Builders of belt conveyors and farm machines keep asking us for a pillow block: a bearing in a footed housing that sits on a frame and carries a 45 mm shaft, two to a shaft. Their frames are welded and never machined, so a block can end up 1.5° out of line with the shaft. The shafts are plain drawn bar, h9 or better, with no key, thread or shoulder, and they reverse. Fitters have ordinary hand tools. When the bearing wears out, customers want to replace that and keep the housing.

It has to drop onto existing frames: shaft centre 54 mm above the frame, two M14 bolts 146 mm apart with 28 mm washers, and 3 mm of adjustment either way along the line of the bolts. There's room for 210 mm along that line, 120 mm of height and 65 mm along the shaft. Keep it under 2.5 kg. Working load is 5 kN, mostly down onto the frame, but belt pull can turn it sideways or upward. Add 0.8 kN of thrust either way. At 400 rpm we want 10,000 hours. Lumps falling on the belt give downward shocks of 15 kN. It lives in dust and rain, gets hosed down, and sees -15 to +80 °C. People will grease it with a normal gun, without taking anything apart.

Plan on 50,000 a year, at a factory cost of €7 or less. We have our own presses, lathes, mills, grinders, heat treatment and paint line. Foundries, forges, die casters, plastics and rubber moulders and the usual bearing-trade suppliers are all within a day's drive.

**Design reasoning**

**A 45 mm bar on a frame that isn't straight**

There are four load cases: 5 kN across the shaft in any direction at 400 rpm, 0.8 kN of thrust either way, a 15 kN shock toward the frame, and whatever the foot bolts do to the housing. On top of these comes 1.5° of misalignment.

The cheapest answer would be a plain bronze bush. At the full 65 mm of length its pressure is only 5,000 / (45 × 65) = 1.7 MPa. But the shaft's surface runs at 0.94 m/s, and with friction of 0.1 the bush makes 0.1 × 5,000 × 0.94 = 470 W of heat. A ball bearing makes 0.0015 × 5,000 N × 0.0225 m = 0.17 N m, or 7 W, plus the drag of its seals. So it is a ball bearing.

A life of 10,000 h at 400 rpm is 240 million turns, which needs a dynamic rating of 5 × 240^(1/3) = 31.1 kN. I put nine 12.7 mm balls on a 65 mm circle. The ISO 281 formula gives 1.3 × 60 × 9^(2/3) × 12.7^1.8 = 32.7 kN, and I count on 32. Ten balls of 11.1 mm would reach only 27.5 kN. The static rating is about 14 × 9 × 12.7², or 20 kN, against the 15 kN shock.

Nine is also as many as go in without a filling notch. With the inner ring pushed against the outer, the ball centres can spread over 194°. Nine balls take 180° and ten take 203°.

A single-row bearing accepts only a fraction of a degree by itself, so the whole bearing has to tilt. I make its outside a sphere of 85 mm, centred in the plane of the balls, and seat it in a hollow sphere in the housing. That is the ISO 9628 size for this bore, so replacement bearings interchange.

**Getting a sphere into a closed housing**

A split housing would take the bearing easily, but it means two castings, a milled joint, two more bolts and a seat finished with the pair bolted up. At €7 I want one casting. Two loading slots open from the back and end on the middle plane. The bearing goes in edgewise, 24 mm of ring in 27 mm of slot, until the centres meet; then a bar in the bore swings it through 90°. The seat is 22 mm wide, so its mouth is 82.1 mm across and traps the 85 mm sphere. A worn bearing comes out the same way.

This way in limits the inner ring. Its chamfered front corner lies 40.85 mm from the centre and the seat's mouth has a radius of 41.05 mm, so it enters edgewise with 0.2 mm to spare.

The slots lie at the sides, clear of the bottom of the seat, where the shock lands at 15,000 / (85 × 18) = 10 MPa, as a 4 mm grease channel takes part of the width. I turn them 15° from level, because a level slot would leave almost no seat between itself and the grease port on the right shoulder.

The seat is ground to 84.99 mm, 0.01 tight on the ring. A die-cast aluminium housing would save mass, but from 20 to 80 °C it outgrows the steel by 85 × 11×10⁻⁶ × 60 = 0.056 mm, and the grip is gone. Ductile iron EN-GJS-400-15 outgrows the ring by at most 85 × 1×10⁻⁶ × 60 = 0.005 mm, which leaves half the grip. Grey iron would keep all of it and costs less, but it is too weak and brittle for belt pull from the side. Green sand casting suits 50,000 a year.

The mould parts across the shaft, so the arch drafts 8° and the feet 1.5° from the middle, and the loading slots lie along the pull and stay as cast. Cores form the hollows under the feet. Then the soles are milled, the washer seats spot-faced, the port tapped, the seat turned and ground, and the casting painted with the seat masked.

The arch has a radius of 52 mm, which leaves about 8 mm of iron outside the slots at the parting and puts the top at 106 mm. The bolt slots are 17 × 21 mm, which gives an M14 bolt 3.5 mm each way along the frame. A 35 mm flat follows the washer over that travel. It ends 90.5 mm from the middle, and the foot stops at 95. Under each slot is a hollow of 26 × 21 mm, smaller than the 28 mm washer. The web between the feet stands 1.5 mm clear, so the block rests on its two soles only.

**Holding a plain bar that reverses**

An eccentric collar can loosen when the shaft reverses. A taper sleeve grips well, but needs a bearing of 50 mm bore, 90 mm outside; scaled by the cube, the unit grows to about 2.6 kg and breaks the mass limit. I use two M8 × 1 set screws with knurled cup points, 120° apart, in a longer front end of the inner ring. They are 6 mm long, so when tightened they end flush with the ring, at 22.5 + 6 = 28.5 mm from the axis. Screws of 8 mm would stand 2 mm proud of the turning ring and could catch a sleeve.

At 8.5 N m each screw pushes with 8.5 / (0.2 × 0.008) = 5.3 kN. With the far side of the bore there are three such contacts, so friction of 0.15 holds 3 × 5.3 × 0.15 = 2.4 kN along the shaft.

Both rings are 100Cr6, turned from tube, hardened and ground, with honed raceways. The inner ring is hard under its raceway only; the collar stays soft so that it can hold threads. The cage is two pressed strip halves riveted round the balls, which costs little at 100,000 halves a year.

**Dirt out, grease through**

Each side has two barriers. A pressed steel flinger turns with the inner ring, 0.5 mm clear of the outer ring's mouth, and throws off water. Behind it a nitrile lip, moulded on a steel ring, runs on the inner ring with 0.5 mm of interference on diameter. Nitrile suits grease and the temperature range. The lip points outward, so surplus grease can lift it and escape.

Grease enters at an M6 nipple and runs into a 4 mm channel round the seat, then into a 2 mm groove in the ring and through a 1.5 mm hole to the balls. At 2° of tilt the groove still overlaps the channel by at least 1.2 mm. At 5° the groove has almost reached the edge of the seat, so that is the limit, and without regreasing.

A 3 mm spring pin in the outer ring reaches into the right loading slot. If a worn seat ever lets the ring creep round, the pin stops it. That slot's roof is set further out and down to clear the pin.

**Assembly**

Push the inner ring aside, drop in the balls, centre the ring and space the balls. Rivet the cage halves, add grease, snap in the seals and press on the flingers. Start the set screws clear of the bore and press in the stop pin. Swing the bearing into the housing and screw in the nipple. Balls, rivets, screws, pin and nipple are bought.

**What holds and what doesn't yet**

- Frame fit: met. Axis at 54 mm, slots at 146 mm, 3.5 mm of adjustment each way.
- Room: met. 190.6 mm long with the casting seam, 106 high, 55.7 along the shaft.
- Mass: 2.2 kg estimated, under 2.5; to be weighed.
- Misalignment: met, 2° with the grease path open. The seat's grip means the fitter needs a bar and, I estimate, 35 to 40 N m to tilt it. It won't follow a shaft that moves later.
- Life: met by calculation at a steady 5 kN, (32/5)³ million turns or 10,900 h. With the 15 kN shocks it isn't shown: they use up the margin if they fall on more than 0.35% of the turns, so the buyer has to tell us how often lumps land. Thrust at a sixth of the radial load doesn't shorten it.
- Shock: the bearing meets it, 20 kN against 15. The housing is to be tested; I estimate 97 MPa of tension under the web at 20 kN, in iron that yields at 250 MPa.
- Sideways and upward load: sideways met by estimate, upward not yet shown; both to be tested. The slots and port weaken the arch, and I estimate up to 110 MPa at 5 kN sideways. The stress at 5 kN upward still has to be worked out. This housing is happiest loaded toward its base. In grey iron the margin would be only 200 / 110 = 1.8, too little for a brittle part that holds up a turning shaft. Ductile iron gives 250 / 110 = 2.3 against yielding.
- Thrust and reversing: 2.4 kN of hold against 0.8 by calculation; to be tested on real bar. The short screws' sockets are only 3 mm deep and have to be tested at 8.5 N m.
- h9 bar: it fits, but the screws push a thin bar up to 0.04 mm off centre.
- Dust, hosing and -15 to +80 °C: to be tested.
- Greasing without dismantling, and replacing only the bearing: met.
- Ordinary hand tools: met. Fitting takes a spanner, a 4 mm hex key and a bar.
- Cost: not costed, so €7 is still open. Foundry and supplier prices and our own machine time have to be added up before release. The single casting, as-cast slots, pressed cage and bought small parts serve it; ductile iron costs more than grey.

One caution goes to the customer. The foot bolts mustn't be overtightened: 50 kN, an ordinary preload for an M14 bolt of class 8.8, already strains the iron beside the washers to 100 to 150 MPa by my estimate. Ductile iron yields only at 250 MPa, so there it has 1.7 in hand.

design.py (build123d, millimetres) builds the pieces and their assembly, and ends with product, the parts list, where each made piece names the folder of its shop programs. Its other words: bodies: what moves as one, the first standing still; joins: how the copies of a body hold; joints: a tree, each at 0 in the pose drawn; holds_by: the pair that keeps a setting, or hand, or load; stops: copies that meet at the end of a range; couples: gears, screws, belts and cables; order: each copy with the way it comes from, and how far; show: about six seconds of the product at work; stands: false if it is held, hung or bolted down; mounted: what a wall, door or bench holds; set: formed after fitting; comes_out: pulls right out; planet: wheels on a carrier; part_of: the larger machine; carries: the load of its use; yearly: how many are made in a year; spec: the ratings, loads, sizes and flows of such a product; turn: leaves its place by turning; aside: pushed off its place meanwhile.

FILE: design.py
"""Pillow block bearing unit UCP209: a self-aligning ball bearing for a 45 mm shaft in a cast housing."""

from math import cos, radians, sin, tan

from build123d import *


# Housing P209 to ISO 3228; widths run along the shaft
axis_z = 54
length, width = 190, 51
bolt_pitch, slot_l, slot_w = 146, 21, 17  # for M14 bolts
foot_x, foot_h, foot_corner = 41, 18, 4.5
pad_from, pad_x, pad_r = 46, 75, 19.5  # the raised pad round each slot
pad_z, pad_h, pad_slope = 16, 21.5, 25
washer_z, washer_seat_d = 21, 35  # the flat seat takes a washer of 28 anywhere along the slot
arch_r, arch_w, arch_lean, arch_draft = 52, 42, 3.5, 8  # its faces lean in toward the crown
leg_z, leg_r = 12, 10  # where the arch's flanks end in the feet
web_x, web_z, web_top, web_w, waist_w = 45, 1.5, 17, 39, 23  # the waisted web from foot to foot
draft_angle, edge_r = 1.5, 2
seam_w, seam_h = 2, 0.3  # the parting leaves a seam down the end of each foot
sphere_d, seat_w, seat_grip = 85, 22, 0.01  # the seat is K7, a little under the insert's sphere, and so holds its angle
recess_r, recess_draft = 43.5, 8
pocket_l, pocket_w, pocket_h = 26, 21, 15  # hollow under each slot, smaller than the washer, which so bears over solid iron
entry_d, entry_w, entry_r, entry_angle = 88, 27, 3, -15  # loading slots from the back to the parting, turned away from the port
pin_room = (1, 2.5)  # the right slot's roof is set out and down, into thick iron, so that as cast it clears the stop pin
channel_y, channel_w, channel_r = -6, 4, 43.5  # grease channel round the seat, over the outer ring's groove
port_d, port_pitch, port_depth = 6, 1, 11  # M6 x 1 for the nipple
port_angle, port_y, port_r, port_face_d = 20, -3, 50, 12  # on the right shoulder; it opens into the channel's side

# Insert UC209 to ISO 9628; z runs along the shaft from the plane of the balls toward the set screws
bore_d, land_d = 45, 57
inner_front, inner_back = 30.2, 19
bore_chamfer, land_chamfer = 1.3, 1
outer_w, mouth_r, mouth_chamfer = 24, 37.5, 0.3
ball_d, ball_count, pitch_r = 12.7, 9, 32.5
race_r, radial_play, shoulder_r = 6.55, 0.03, 36.6  # raceways
seal_z, seal_groove_w, seal_groove_r, seal_groove_edge = 8, 1.5, 37.9, 0.2
oil_z, oil_d, oil_groove_w, oil_groove_r = 6.3, 1.5, 2, 41.4  # grease groove and hole
pin_z, pin_floor, pin_angle = -6.3, 39.2, entry_angle + 4  # the stop pin lies in the right loading slot
screw_z, screw_angles, screw_sink_d = 22.2, (128, 248), 9  # countersunk, as the front seal's lip passes over the holes

cage_t, cage_w, cage_bend, pocket_play = 1, 7, 2, 0.15
rivet_d, rivet_hole, rivet_head_r, rivet_head_h = 1.6, 1.7, 1.4, 1

# Seals
frame_t, frame_in, frame_out = 0.8, 30.5, 36.8  # stiff enough not to dish under the grease gun
seal_t, rim_lead, rim_top, rim_squeeze = 1.6, 0.7, 1.3, 0.2
lip_top, lip_edge, lip_squeeze = 0.1, 0.3, 0.25  # old grease lifts the lip at 0.3 bar, well short of the flinger's collar
knee, neck, lip_back, web_r = (29.2, -0.8), (29.4, -0.3), (28.9, 0.6), 29.8  # it points outward and hinges at a thin neck

# Flingers
flinger_t, flinger_r, flinger_bend = 0.6, 37, 0.6
collar_l, collar_grip = 2.5, 0.1  # pressed onto the inner ring
rib_count, rib_angle, rib_w, rib_h = 4, 65, 4, 1.1
rib_from, rib_peak, rib_to = 29.7, 30.8, 36.3

# Bought parts
screw_d, screw_pitch, screw_l, screw_key, cup_d = 8, 1, 6, 4, 5  # ISO 4029 with a fine pitch; the cup's knurl is not drawn
pin_d, pin_l, pin_wall, pin_gap = 3, 4, 0.6, 0.3  # ISO 8752
nipple_h, nipple_thread, nipple_key, nipple_hex_h, nipple_head_d = 8, 5.5, 7, 2.5, 6.5  # DIN 71412 A

sphere_r, land_r, outer_face = sphere_d / 2, land_d / 2, outer_w / 2
inner_race = pitch_r - ball_d / 2 - radial_play / 4 + race_r  # where the centres of the raceways' arcs lie
outer_race = pitch_r + ball_d / 2 + radial_play / 4 - race_r
seat_r, collar_d = sphere_r - seat_grip / 2, land_d - collar_grip
ball_step = 360 / ball_count
shaft_plane = Plane((0, 0, axis_z), x_dir=(1, 0, 0), z_dir=(0, -1, 0))


def radial(angle, r, z):
    """A plane that looks away from the shaft, in the insert's frame."""
    return Plane((0, 0, z), x_dir=(0, 0, 1), z_dir=(cos(radians(angle)), sin(radians(angle)), 0)).offset(r)


def level(z, slope):
    """A plane at height z on the parting that falls toward the front by slope degrees."""
    return Plane((0, 0, z), z_dir=(0, -sin(radians(slope)), cos(radians(slope))))


def placed(plane):
    """A plane of the insert's frame, in the housing's."""
    return Plane(shaft_plane.location * plane.location)


port_plane = placed(radial(port_angle, port_r, -port_y))
pin_seat = placed(radial(pin_angle, pin_floor, pin_z))
screw_seats = [placed(radial(angle, bore_d / 2 + screw_l, screw_z)) for angle in screw_angles]


def blend(a, b):
    """Two parts of the casting's quarter as one, with a fillet where they meet."""
    with BuildPart() as both:
        add(a)
        add(b)
        fillet([e for e in both.edges(Select.NEW) if min(e.center().X, -e.center().Y, e.center().Z) > 0.1], edge_r)
    return both.part


def make_blank(sole=Plane.XY):
    """The outside of the casting, drafted both ways from the parting plane y = 0."""
    with BuildPart() as arch:
        with BuildSketch(Plane.XZ) as outline:
            with Locations((0, axis_z)):
                Circle(arch_r)
                Rectangle(2 * arch_r, axis_z - leg_z, align=(Align.CENTER, Align.MAX))
            fillet(outline.vertices().sort_by_distance((0, leg_z))[:2], leg_r)
        extrude(amount=width / 2)
        draft(arch.faces().filter_by(Plane.XZ, reverse=True), Plane.XZ, arch_draft)
        split(bisect_by=Plane((0, -arch_w / 2, 0), z_dir=(0, 1, -tan(radians(arch_lean)))))
        fillet(arch.faces().sort_by(Axis.Y)[0].edges(), edge_r)
        split(bisect_by=Plane.YZ)
    with BuildPart() as web:
        with BuildSketch():
            with BuildLine():
                waist = ThreePointArc((-web_x, -web_w / 2), (0, -waist_w / 2), (web_x, -web_w / 2))
                Polyline(waist @ 1, (web_x, 0), (-web_x, 0), waist @ 0)
            make_face()
        extrude(amount=web_top)
        split(bisect_by=level(web_z, -arch_draft))
        fillet(web.edges().filter_by(GeomType.ELLIPSE), edge_r)
        split(bisect_by=Plane.YZ)
    with BuildPart() as foot:
        with BuildSketch(Plane.XZ):
            with Locations((foot_x, 0)):
                Rectangle(length / 2 - foot_x, 2 * foot_h, align=(Align.MIN, Align.CENTER))
        extrude(amount=width / 2, taper=draft_angle)
        fillet(foot.faces().sort_by(Axis.Y)[0].edges().filter_by(Axis.Z), foot_corner)
        fillet(foot.faces().sort_by(Axis.Z)[-1].edges().sort_by(Axis.Y)[:-1], edge_r)
        with BuildSketch():
            Polygon((length / 2 + seam_h, 0), (length / 2 - seam_h, 0), (length / 2 - seam_h, -seam_w), align=None)
        extrude(amount=foot_h - edge_r, both=True)
        split(bisect_by=sole)
    with BuildPart() as pad:
        with BuildSketch(Plane.XY.offset(pad_z)):
            SlotCenterPoint((foot_x, 0), (pad_x, 0), 2 * pad_r)
        extrude(amount=pad_h - pad_z + 1, taper=pad_slope)
        split(bisect_by=level(pad_h, draft_angle), keep=Keep.BOTTOM)
        split(bisect_by=Plane.XZ)
        split(bisect_by=Plane.YZ.offset(pad_from))
        fillet(pad.faces().sort_by(Axis.Z)[-1].edges().filter_by(GeomType.ELLIPSE), edge_r)
    with BuildPart() as recess:
        with BuildSketch(shaft_plane.offset(seat_w / 2)):
            Circle(recess_r)
        extrude(amount=(width - seat_w) / 2, taper=-recess_draft)
        fillet(recess.faces().sort_by(Axis.Y)[-1].edges(), edge_r)
    with BuildPart() as blank:
        add(blend(blend(arch.part, web.part), blend(foot.part, pad.part)))
        mirror(about=Plane.YZ)
        add(recess.part, mode=Mode.SUBTRACT)
        mirror(about=Plane.XZ)
    return blank.part


def make_pocket():
    """The hollow under the right foot."""
    with BuildPart() as pocket:
        with BuildSketch():
            with Locations((bolt_pitch / 2, 0)):
                SlotOverall(pocket_l, pocket_w)
        extrude(amount=pocket_h, taper=draft_angle)
        fillet(pocket.faces().sort_by(Axis.Z)[-1].edges(), edge_r / 2)
    return pocket.part


def make_entry():
    """Both loading slots, through which the insert goes in edgewise."""
    with BuildPart() as entry:
        with BuildSketch(placed(Plane.XY.rotated((0, 0, entry_angle))).reverse()) as outline:
            with Locations((0, 0), pin_room):
                Circle(entry_d / 2)
            Rectangle(2 * entry_d, entry_w, mode=Mode.INTERSECT)
            fillet(outline.vertices().filter_by(lambda v: abs(v.Y) > entry_w / 4), entry_r)
        extrude(amount=arch_w / 2, taper=-draft_angle)
        fillet(entry.faces().sort_by(Axis.Y)[0].edges(), edge_r)
    return entry.part


def make_housing():
    """The casting with its pockets, loading slots, bolt slots, washer seats, spherical seat, grease channel and nipple port."""
    with BuildPart() as housing:
        add(make_blank())
        add([make_pocket(), make_pocket().rotate(Axis.Z, 180), make_entry()], mode=Mode.SUBTRACT)
        with BuildSketch():
            with GridLocations(bolt_pitch, 0, 2, 1):
                SlotOverall(slot_l, slot_w)
        extrude(amount=2 * pad_h, mode=Mode.SUBTRACT)
        with BuildSketch(Plane.XY.offset(washer_z)):
            with GridLocations(bolt_pitch, 0, 2, 1):
                Circle(washer_seat_d / 2)
        extrude(amount=pad_h, mode=Mode.SUBTRACT)
        with BuildSketch(Plane.YZ):
            with Locations((0, axis_z)):
                Circle(seat_r)
                Rectangle(seat_w + 2, sphere_r, align=(Align.CENTER, Align.MIN), mode=Mode.INTERSECT)
            with Locations((channel_y, axis_z)):
                Rectangle(channel_w, channel_r, align=(Align.CENTER, Align.MIN))
        revolve(axis=Axis(shaft_plane.origin, (0, 1, 0)), mode=Mode.SUBTRACT)
        with Locations(port_plane):
            Cylinder(port_face_d / 2, arch_r - port_r + 1, align=(Align.CENTER, Align.CENTER, Align.MIN), mode=Mode.SUBTRACT)
            Hole(port_d / 2, port_depth)
    return housing.part


def make_outer_ring():
    """A spherical outside; in the bore the raceway, and at each side a seal groove behind the mouth."""
    with BuildPart() as ring:
        with BuildSketch(Plane.XZ) as section:
            Circle(sphere_r)
            with Locations((shoulder_r, 0)):
                Rectangle(sphere_r, outer_w, align=(Align.MIN, Align.CENTER), mode=Mode.INTERSECT)
            with Locations((outer_race, 0)):
                Circle(race_r, mode=Mode.SUBTRACT)
            with GridLocations(0, 2 * seal_z + seal_groove_w, 1, 2):
                Rectangle(2 * seal_groove_r, seal_groove_w, mode=Mode.SUBTRACT)
            with GridLocations(0, outer_face + seal_z, 1, 2):
                Rectangle(2 * mouth_r, outer_face - seal_z, mode=Mode.SUBTRACT)
            chamfer([section.vertices().sort_by_distance((mouth_r, z))[0] for z in (outer_face, -outer_face)], mouth_chamfer)
            chamfer([section.vertices().sort_by_distance((mouth_r, side * (seal_z + seal_groove_w)))[0] for side in (1, -1)], seal_groove_edge)
            with Locations((oil_groove_r, oil_z)):
                Rectangle(sphere_r, oil_groove_w, align=(Align.MIN, Align.CENTER), mode=Mode.SUBTRACT)
        revolve(axis=Axis.Z)
        with Locations(radial(port_angle, sphere_r, oil_z)):
            Hole(oil_d / 2, sphere_r - pitch_r)
        with Locations(radial(pin_angle, sphere_r, pin_z)):
            Hole(pin_d / 2, sphere_r - pin_floor)
    return ring.part


def make_inner_ring():
    with BuildPart() as ring:
        with BuildSketch(Plane.XZ) as section:
            with Locations((bore_d / 2, -inner_back)):
                Rectangle(land_r - bore_d / 2, inner_back + inner_front, align=Align.MIN)
            chamfer(section.vertices().group_by(Axis.X)[0], bore_chamfer)
            chamfer(section.vertices().group_by(Axis.X)[-1], land_chamfer)
            with Locations((inner_race, 0)):
                Circle(race_r, mode=Mode.SUBTRACT)
        revolve(axis=Axis.Z)
        with Locations(*[radial(angle, land_r, screw_z) for angle in screw_angles]):
            CounterSinkHole(screw_d / 2, screw_sink_d / 2, screw_l + 2, 90)  # on past the curve of the bore
    return ring.part


def make_waves(lift, outer_r):
    """The solid under one face of a cage half (lift 0: inside, cage_t: outside): a plate with a dome over each ball."""
    dome_r = ball_d / 2 + pocket_play + lift
    with BuildPart() as dome:
        with BuildSketch(Plane.XZ) as section:
            Circle(dome_r)
            with Locations((0, lift)):
                Rectangle(3 * dome_r, ball_d, align=(Align.CENTER, Align.MAX))
            fillet(section.vertices().filter_by_position(Axis.Y, -1, lift + 1).sort_by_distance((0, 0))[:2], cage_bend + cage_t - lift)
            split(bisect_by=Plane.YZ)
        revolve(axis=Axis.Z)
        split(bisect_by=Plane.XY.offset(lift))
    with BuildPart() as waves:
        with BuildSketch(Plane.XY.offset(lift)):
            Circle(outer_r)
        extrude(amount=-ball_d)
        with PolarLocations(pitch_r, ball_count):
            add(dome.part)
    return waves.part


def make_cage_half():
    with BuildPart() as cage:
        with BuildSketch():
            Circle(pitch_r + cage_w / 2)
            Circle(pitch_r - cage_w / 2, mode=Mode.SUBTRACT)
            with PolarLocations(pitch_r, ball_count, ball_step / 2):
                Circle(rivet_hole / 2, mode=Mode.SUBTRACT)
        extrude(amount=ball_d)
        add(make_waves(cage_t, pitch_r + ball_d), mode=Mode.INTERSECT)
        add(make_waves(0, pitch_r + ball_d), mode=Mode.SUBTRACT)
    return cage.part


def make_seal_frame():
    with BuildPart() as frame:
        with BuildSketch():
            Circle(frame_out)
            Circle(frame_in, mode=Mode.SUBTRACT)
        extrude(amount=frame_t)
    return frame.part


def make_seal():
    """Rubber on the frame: its rim snaps into the outer ring and its lip presses on the inner ring."""
    rim, lip = seal_groove_r + rim_squeeze, land_r - lip_squeeze
    with BuildPart() as seal:
        with BuildSketch(Plane.XZ):
            Polygon((lip, lip_top - lip_edge), knee, (frame_in, 0), (mouth_r, 0), (rim, rim_lead), (rim, rim_top), (frame_out, seal_t),
                    (web_r, seal_t), neck, lip_back, (lip, lip_top), align=None)
        revolve(axis=Axis.Z)
        add(make_seal_frame(), mode=Mode.SUBTRACT)
    return seal.part


def make_dish(drop, outer_r, depth, bore=collar_d):
    """The solid under one face of the flinger (drop 0: outside, flinger_t: inside), with its ribs."""
    with BuildPart() as rib:
        with BuildSketch():
            Polygon((rib_from, -rib_w / 2), (rib_to, 0), (rib_from, rib_w / 2), align=None)
        loft([rib.pending_faces[0], Vertex(rib_peak, 0, rib_h)])
    with BuildPart() as dish:
        with BuildSketch(Plane.XZ) as section:
            with Locations((bore / 2 + drop, -drop)):
                Rectangle(outer_r - bore / 2 - drop, depth - drop, align=(Align.MIN, Align.MAX))
            fillet(section.vertices().group_by(Axis.Y)[-1].sort_by(Axis.X)[0], flinger_bend + flinger_t - drop)
        revolve(axis=Axis.Z)
        with Locations((0, 0, -drop)):
            with PolarLocations(0, rib_count):
                add(rib.part)
    return dish.part


def make_flinger():
    with BuildPart() as flinger:
        add(make_dish(0, flinger_r, collar_l))
        add(make_dish(flinger_t, 2 * flinger_r, 2 * collar_l), mode=Mode.SUBTRACT)
    return flinger.part


def make_ball():
    with BuildPart() as ball:
        Sphere(ball_d / 2)
    return ball.part


def make_rivet():
    with BuildPart() as rivet:
        with BuildSketch(Plane.XZ):
            with Locations((0, -cage_t)):
                with GridLocations(0, 2 * cage_t, 1, 2):
                    Ellipse(rivet_head_r, rivet_head_h)
                Rectangle(2 * rivet_d, 2 * cage_t, mode=Mode.SUBTRACT)
                Rectangle(rivet_d, 2 * cage_t)
            split(bisect_by=Plane.YZ)
        revolve(axis=Axis.Z)
    return rivet.part


def make_set_screw():
    r, cup = screw_d / 2, cup_d / 2
    with BuildPart() as screw:
        with BuildSketch(Plane.XZ):
            Polygon((0, 0), (r - 0.7, 0), (r, -0.7), (r, r - cup - screw_l), (cup, -screw_l), (0, cup / 2 - screw_l), align=None)
        revolve(axis=Axis.Z)
        with BuildSketch():
            RegularPolygon(screw_key / 2, 6, major_radius=False)
        extrude(amount=-0.75 * screw_key, mode=Mode.SUBTRACT)
    return screw.part


def make_pin():
    with BuildPart() as pin:
        with BuildSketch():
            Circle(pin_d / 2)
            Circle(pin_d / 2 - pin_wall, mode=Mode.SUBTRACT)
            Rectangle(pin_d, pin_gap, align=(Align.MIN, Align.CENTER), mode=Mode.SUBTRACT)
        extrude(amount=pin_l)
    return pin.part


def make_nipple():
    r, head = port_d / 2, nipple_head_d / 2
    with BuildPart() as nipple:
        with BuildSketch():
            RegularPolygon(nipple_key / 2, 6, major_radius=False)
        extrude(amount=nipple_hex_h)
        with BuildSketch(Plane.XZ):
            with BuildLine():
                stem = Polyline((1.8, nipple_h), (0, nipple_h), (0, -nipple_thread), (r, -nipple_thread), (r, nipple_hex_h),
                                (2.2, 3.5), (2.2, 4.5), (head, 5.3))
                RadiusArc(stem @ 1, stem @ 0, -4)
            make_face()
        revolve(axis=Axis.Z)
        with Locations(Plane.XY.offset(nipple_h)):
            Hole(1, 0.5)  # the inlet, shut by the check ball
    return nipple.part


if __name__ == "__main__":
    insert = shaft_plane.location
    sides = [insert, insert * Rot(X=180)]
    ball, rivet, cage_half, set_screw = make_ball(), make_rivet(), make_cage_half(), make_set_screw()
    seal, seal_frame, flinger = make_seal(), make_seal_frame(), make_flinger()
    assembly = Compound(children=[
        make_housing(),  # Housing-1
        port_plane.location * make_nipple(),  # Grease nipple-1
        insert * make_outer_ring(),  # Outer ring-1
        pin_seat.location * make_pin(),  # Stop pin-1
        insert * make_inner_ring(),  # Inner ring-1
        *[seat.location * set_screw for seat in screw_seats],  # Set screw
        *[insert * place * ball for place in PolarLocations(pitch_r, ball_count)],  # Ball
        *[side * cage_half for side in sides],  # Cage half
        *[insert * place * Pos(Z=cage_t) * rivet for place in PolarLocations(pitch_r, ball_count, ball_step / 2)],  # Rivet
        *[side * Pos(Z=seal_z) * seal_frame for side in sides],  # Seal frame
        *[side * Pos(Z=seal_z) * seal for side in sides],  # Seal
        *[side * Pos(Z=outer_face) * Rot(Z=rib_angle) * flinger for side in sides],  # Flinger
    ])

centre, along = [0, 0, axis_z], [0, -1, 0]
front, back = [0, -1, 0], [0, 1, 0]
balls = [f"Ball-{k + 1}" for k in range(ball_count)]
rivets = [f"Rivet-{k + 1}" for k in range(ball_count)]
cage_ratio = (1 - ball_d / (2 * pitch_r)) / 2  # turns for each turn of the shaft
ball_ratio = -cage_ratio * (2 * pitch_r / ball_d + 1)
creep = [-20.5, 12]  # how far the outer ring can be forced round before the stop pin meets its slot
entry_axis = list(placed(radial(entry_angle, 0, 0)).z_dir)
loading = sorted(range(ball_count), key=lambda k: -abs((k * ball_step + 180) % 360 - 180))  # the farthest from the gap first

product = {
    "name": "Pillow block bearing unit UCP209",
    "yearly": 50000,
    "pieces": {
        "Housing": {"folder": "housing", "material": "cast iron EN-GJS-400-15", "finish": "#465f47 paint"},
        "Outer ring": {"folder": "outer_ring", "material": "bearing steel 100Cr6", "finish": "steel"},
        "Inner ring": {"folder": "inner_ring", "material": "bearing steel 100Cr6", "finish": "steel"},
        "Cage half": {"folder": "cage_half", "material": "steel DC01", "finish": "steel"},
        "Seal frame": {"folder": "seal_frame", "material": "steel DC01", "finish": "steel"},
        "Seal": {"folder": "seal", "material": "rubber NBR", "finish": "black rubber"},
        "Flinger": {"folder": "flinger", "material": "steel DC01", "finish": "blackened steel"},
        "Ball": {"bought": f"BALL {ball_d}", "material": "bearing steel 100Cr6"},
        "Rivet": {"bought": f"RIVET {rivet_d}x{2 * cage_t}", "set": True},  # named by its grip and drawn as set; it comes with one head and a shank of 4.5
        "Stop pin": {"bought": f"spring pin ISO 8752 {pin_d} x {pin_l}", "material": "spring steel", "finish": "blackened steel", "grams": 0.14},
        "Set screw": {"bought": "knurled cup point set screw, form ISO 4029, M8 x 1 x 6, 45H", "material": "steel", "finish": "blackened steel", "grams": 1.4,
                      "threads": [{"male": True, "d": screw_d, "pitch": screw_pitch, "from": [0, 0, 0], "to": [0, 0, -screw_l]}]},
        "Grease nipple": {"bought": "grease nipple DIN 71412 A M6 x 1 with check ball", "material": "steel", "finish": "zinc steel", "grams": 2.5,
                          "threads": [{"male": True, "d": port_d, "pitch": port_pitch, "from": [0, 0, 0], "to": [0, 0, -nipple_thread]}]},
    },
    "bodies": {
        "housing": ["Housing-1", "Grease nipple-1"],
        "outer": ["Outer ring-1", "Stop pin-1", "Seal-1", "Seal-2", "Seal frame-1", "Seal frame-2"],
        "cage": ["Cage half-1", "Cage half-2", *rivets],
        **{ball.lower(): [ball] for ball in balls},
        "inner": ["Inner ring-1", "Flinger-1", "Flinger-2"],
        "screw 1": ["Set screw-1"],
        "screw 2": ["Set screw-2"],
    },
    "joins": [
        ["Stop pin-1", "Outer ring-1", "press"],
        *[[rivet, "Cage half-2", "stake"] for rivet in rivets],
        *[[f"Seal-{k}", f"Seal frame-{k}", "overmould"] for k in (1, 2)],
        *[[f"Seal-{k}", "Outer ring-1", "snap"] for k in (1, 2)],
        *[[f"Flinger-{k}", "Inner ring-1", "press"] for k in (1, 2)],
    ],
    "joints": [
        # The range is that on a shaft (2 degrees if it is regreased); with no shaft it tilts on to 90 degrees and comes out
        {"name": "align", "type": "ball", "on": "housing", "moves": "outer", "at": centre, "axis": along,
         "range": {"tilt": [-5, 5], "lean": [-5, 5], "turn": creep}, "holds_by": ["Outer ring-1", "Housing-1"]},
        # There are no pins: the balls carry the inner ring and guide the cage, and each floats in its pocket
        {"name": "shaft", "type": "hinge", "on": "outer", "moves": "inner", "at": centre, "axis": along},
        {"name": "cage", "type": "hinge", "on": "outer", "moves": "cage", "at": centre, "axis": along},
        *[{"name": ball.lower(), "type": "hinge", "on": "cage", "moves": ball.lower(), "at": list(shaft_plane.from_local_coords(place.position)), "axis": along}
          for ball, place in zip(balls, PolarLocations(pitch_r, ball_count))],
        *[{"name": f"lock {k}", "type": "screw", "on": "inner", "moves": f"screw {k}", "at": list(seat.origin), "axis": list(seat.z_dir),
           "pitch": screw_pitch, "range": [-180, 2160], "comes_out": True} for k, seat in enumerate(screw_seats, 1)],  # the machine's shaft stops them
    ],
    "stops": [{"joint": "align.turn", "at": at, "between": ["Stop pin-1", "Housing-1"]} for at in creep],
    "couples": [
        {"follows": "cage", "drive": "shaft", "ratio": cage_ratio, "between": ["Ball-1", "Outer ring-1"], "friction": True, "planet": True},
        *[{"follows": ball.lower(), "drive": "shaft", "ratio": ball_ratio, "between": [ball, "Inner ring-1"], "friction": True, "planet": True} for ball in balls],
    ],
    "order": [
        {"put": ["Housing-1"]},
        {"group": "insert", "steps": [
            {"put": ["Outer ring-1"]},
            {"put": ["Inner ring-1"], "from": front, "travel": 35},
            # The balls are dropped into the gap side by side, and spaced only once the inner ring is centred
            *[{"put": [balls[k]], "turn": {"at": centre, "axis": along, "angle": 180 - (k * ball_step + 180) % 360},
               "aside": {"Inner ring-1": [-7, 0, 0]}, "path": [[-3, 0, 0], [0, -40, 0]]} for k in loading],
            {"put": ["Cage half-1"], "from": front, "travel": 35},
            {"put": ["Cage half-2"], "from": back, "travel": 25},
            {"put": rivets, "from": front, "travel": 35},
            # 6 g of lithium grease goes in here and is not drawn; each seal is moulded on its frame, not pushed on
            {"group": "front seal", "steps": [{"put": ["Seal frame-1"]}, {"put": ["Seal-1"], "from": front, "travel": 5}]},
            {"put": ["@front seal"], "from": front, "travel": 25},
            {"group": "back seal", "steps": [{"put": ["Seal frame-2"]}, {"put": ["Seal-2"], "from": back, "travel": 5}]},
            {"put": ["@back seal"], "from": back, "travel": 15},
            {"put": ["Flinger-1"], "from": front, "travel": 25},
            {"put": ["Flinger-2"], "from": back, "travel": 15},
            *[{"put": [f"Set screw-{k}"], "from": list(seat.z_dir), "travel": 10} for k, seat in enumerate(screw_seats, 1)],
            {"put": ["Stop pin-1"], "from": list(pin_seat.z_dir), "travel": 6},
        ]},
        {"put": ["@insert"], "turn": {"at": centre, "axis": entry_axis, "angle": -90}, "from": back, "travel": 70},
        {"put": ["Grease nipple-1"], "from": list(port_plane.z_dir), "travel": 10},
    ],
    "show": [
        {"move": {"lock 1": 720, "lock 2": 720}, "seconds": 0.7},
        {"move": {"lock 1": 0, "lock 2": 0}, "seconds": 0.8},
        {"move": {"shaft": 360}, "seconds": 2, "steady": True},
        {"move": {"shaft": 480, "align.tilt": 3}, "seconds": 0.7, "steady": True},
        {"move": {"shaft": 600, "align.tilt": -3}, "seconds": 0.7, "steady": True},
        {"move": {"shaft": 720, "align.tilt": 0, "align.lean": 3}, "seconds": 0.7, "steady": True},
        {"move": {"shaft": 840, "align.lean": 0}, "seconds": 0.7, "steady": True},
    ],
    "stands": False,
    "mounted": ["Housing-1"],
    "part_of": "conveyor",
    "carries": [{"on": ["Inner ring-1"], "newtons": 5000}],
    "spec": {
        "size": [length, None, axis_z + arch_r],
        "grams": 2200,
        "mates": [["Housing-1", "UCP 209"], ["Housing-1", f"holes {bolt_pitch}"], ["Inner ring-1", "bore 45"]],
        "loads": [{"on": "Inner ring-1", "newtons": 20400, "way": [0, 0, -1], "at": centre},  # the static rating
                  {"on": "Inner ring-1", "newtons": 4000, "way": back, "at": centre}],  # thrust, a fifth of it
        "flows": [{"of": "grease", "in": list(port_plane.offset(-6).origin), "out": list(placed(radial(port_angle, shoulder_r - 0.3, oil_z)).origin), "bore": 1}],
    },
}
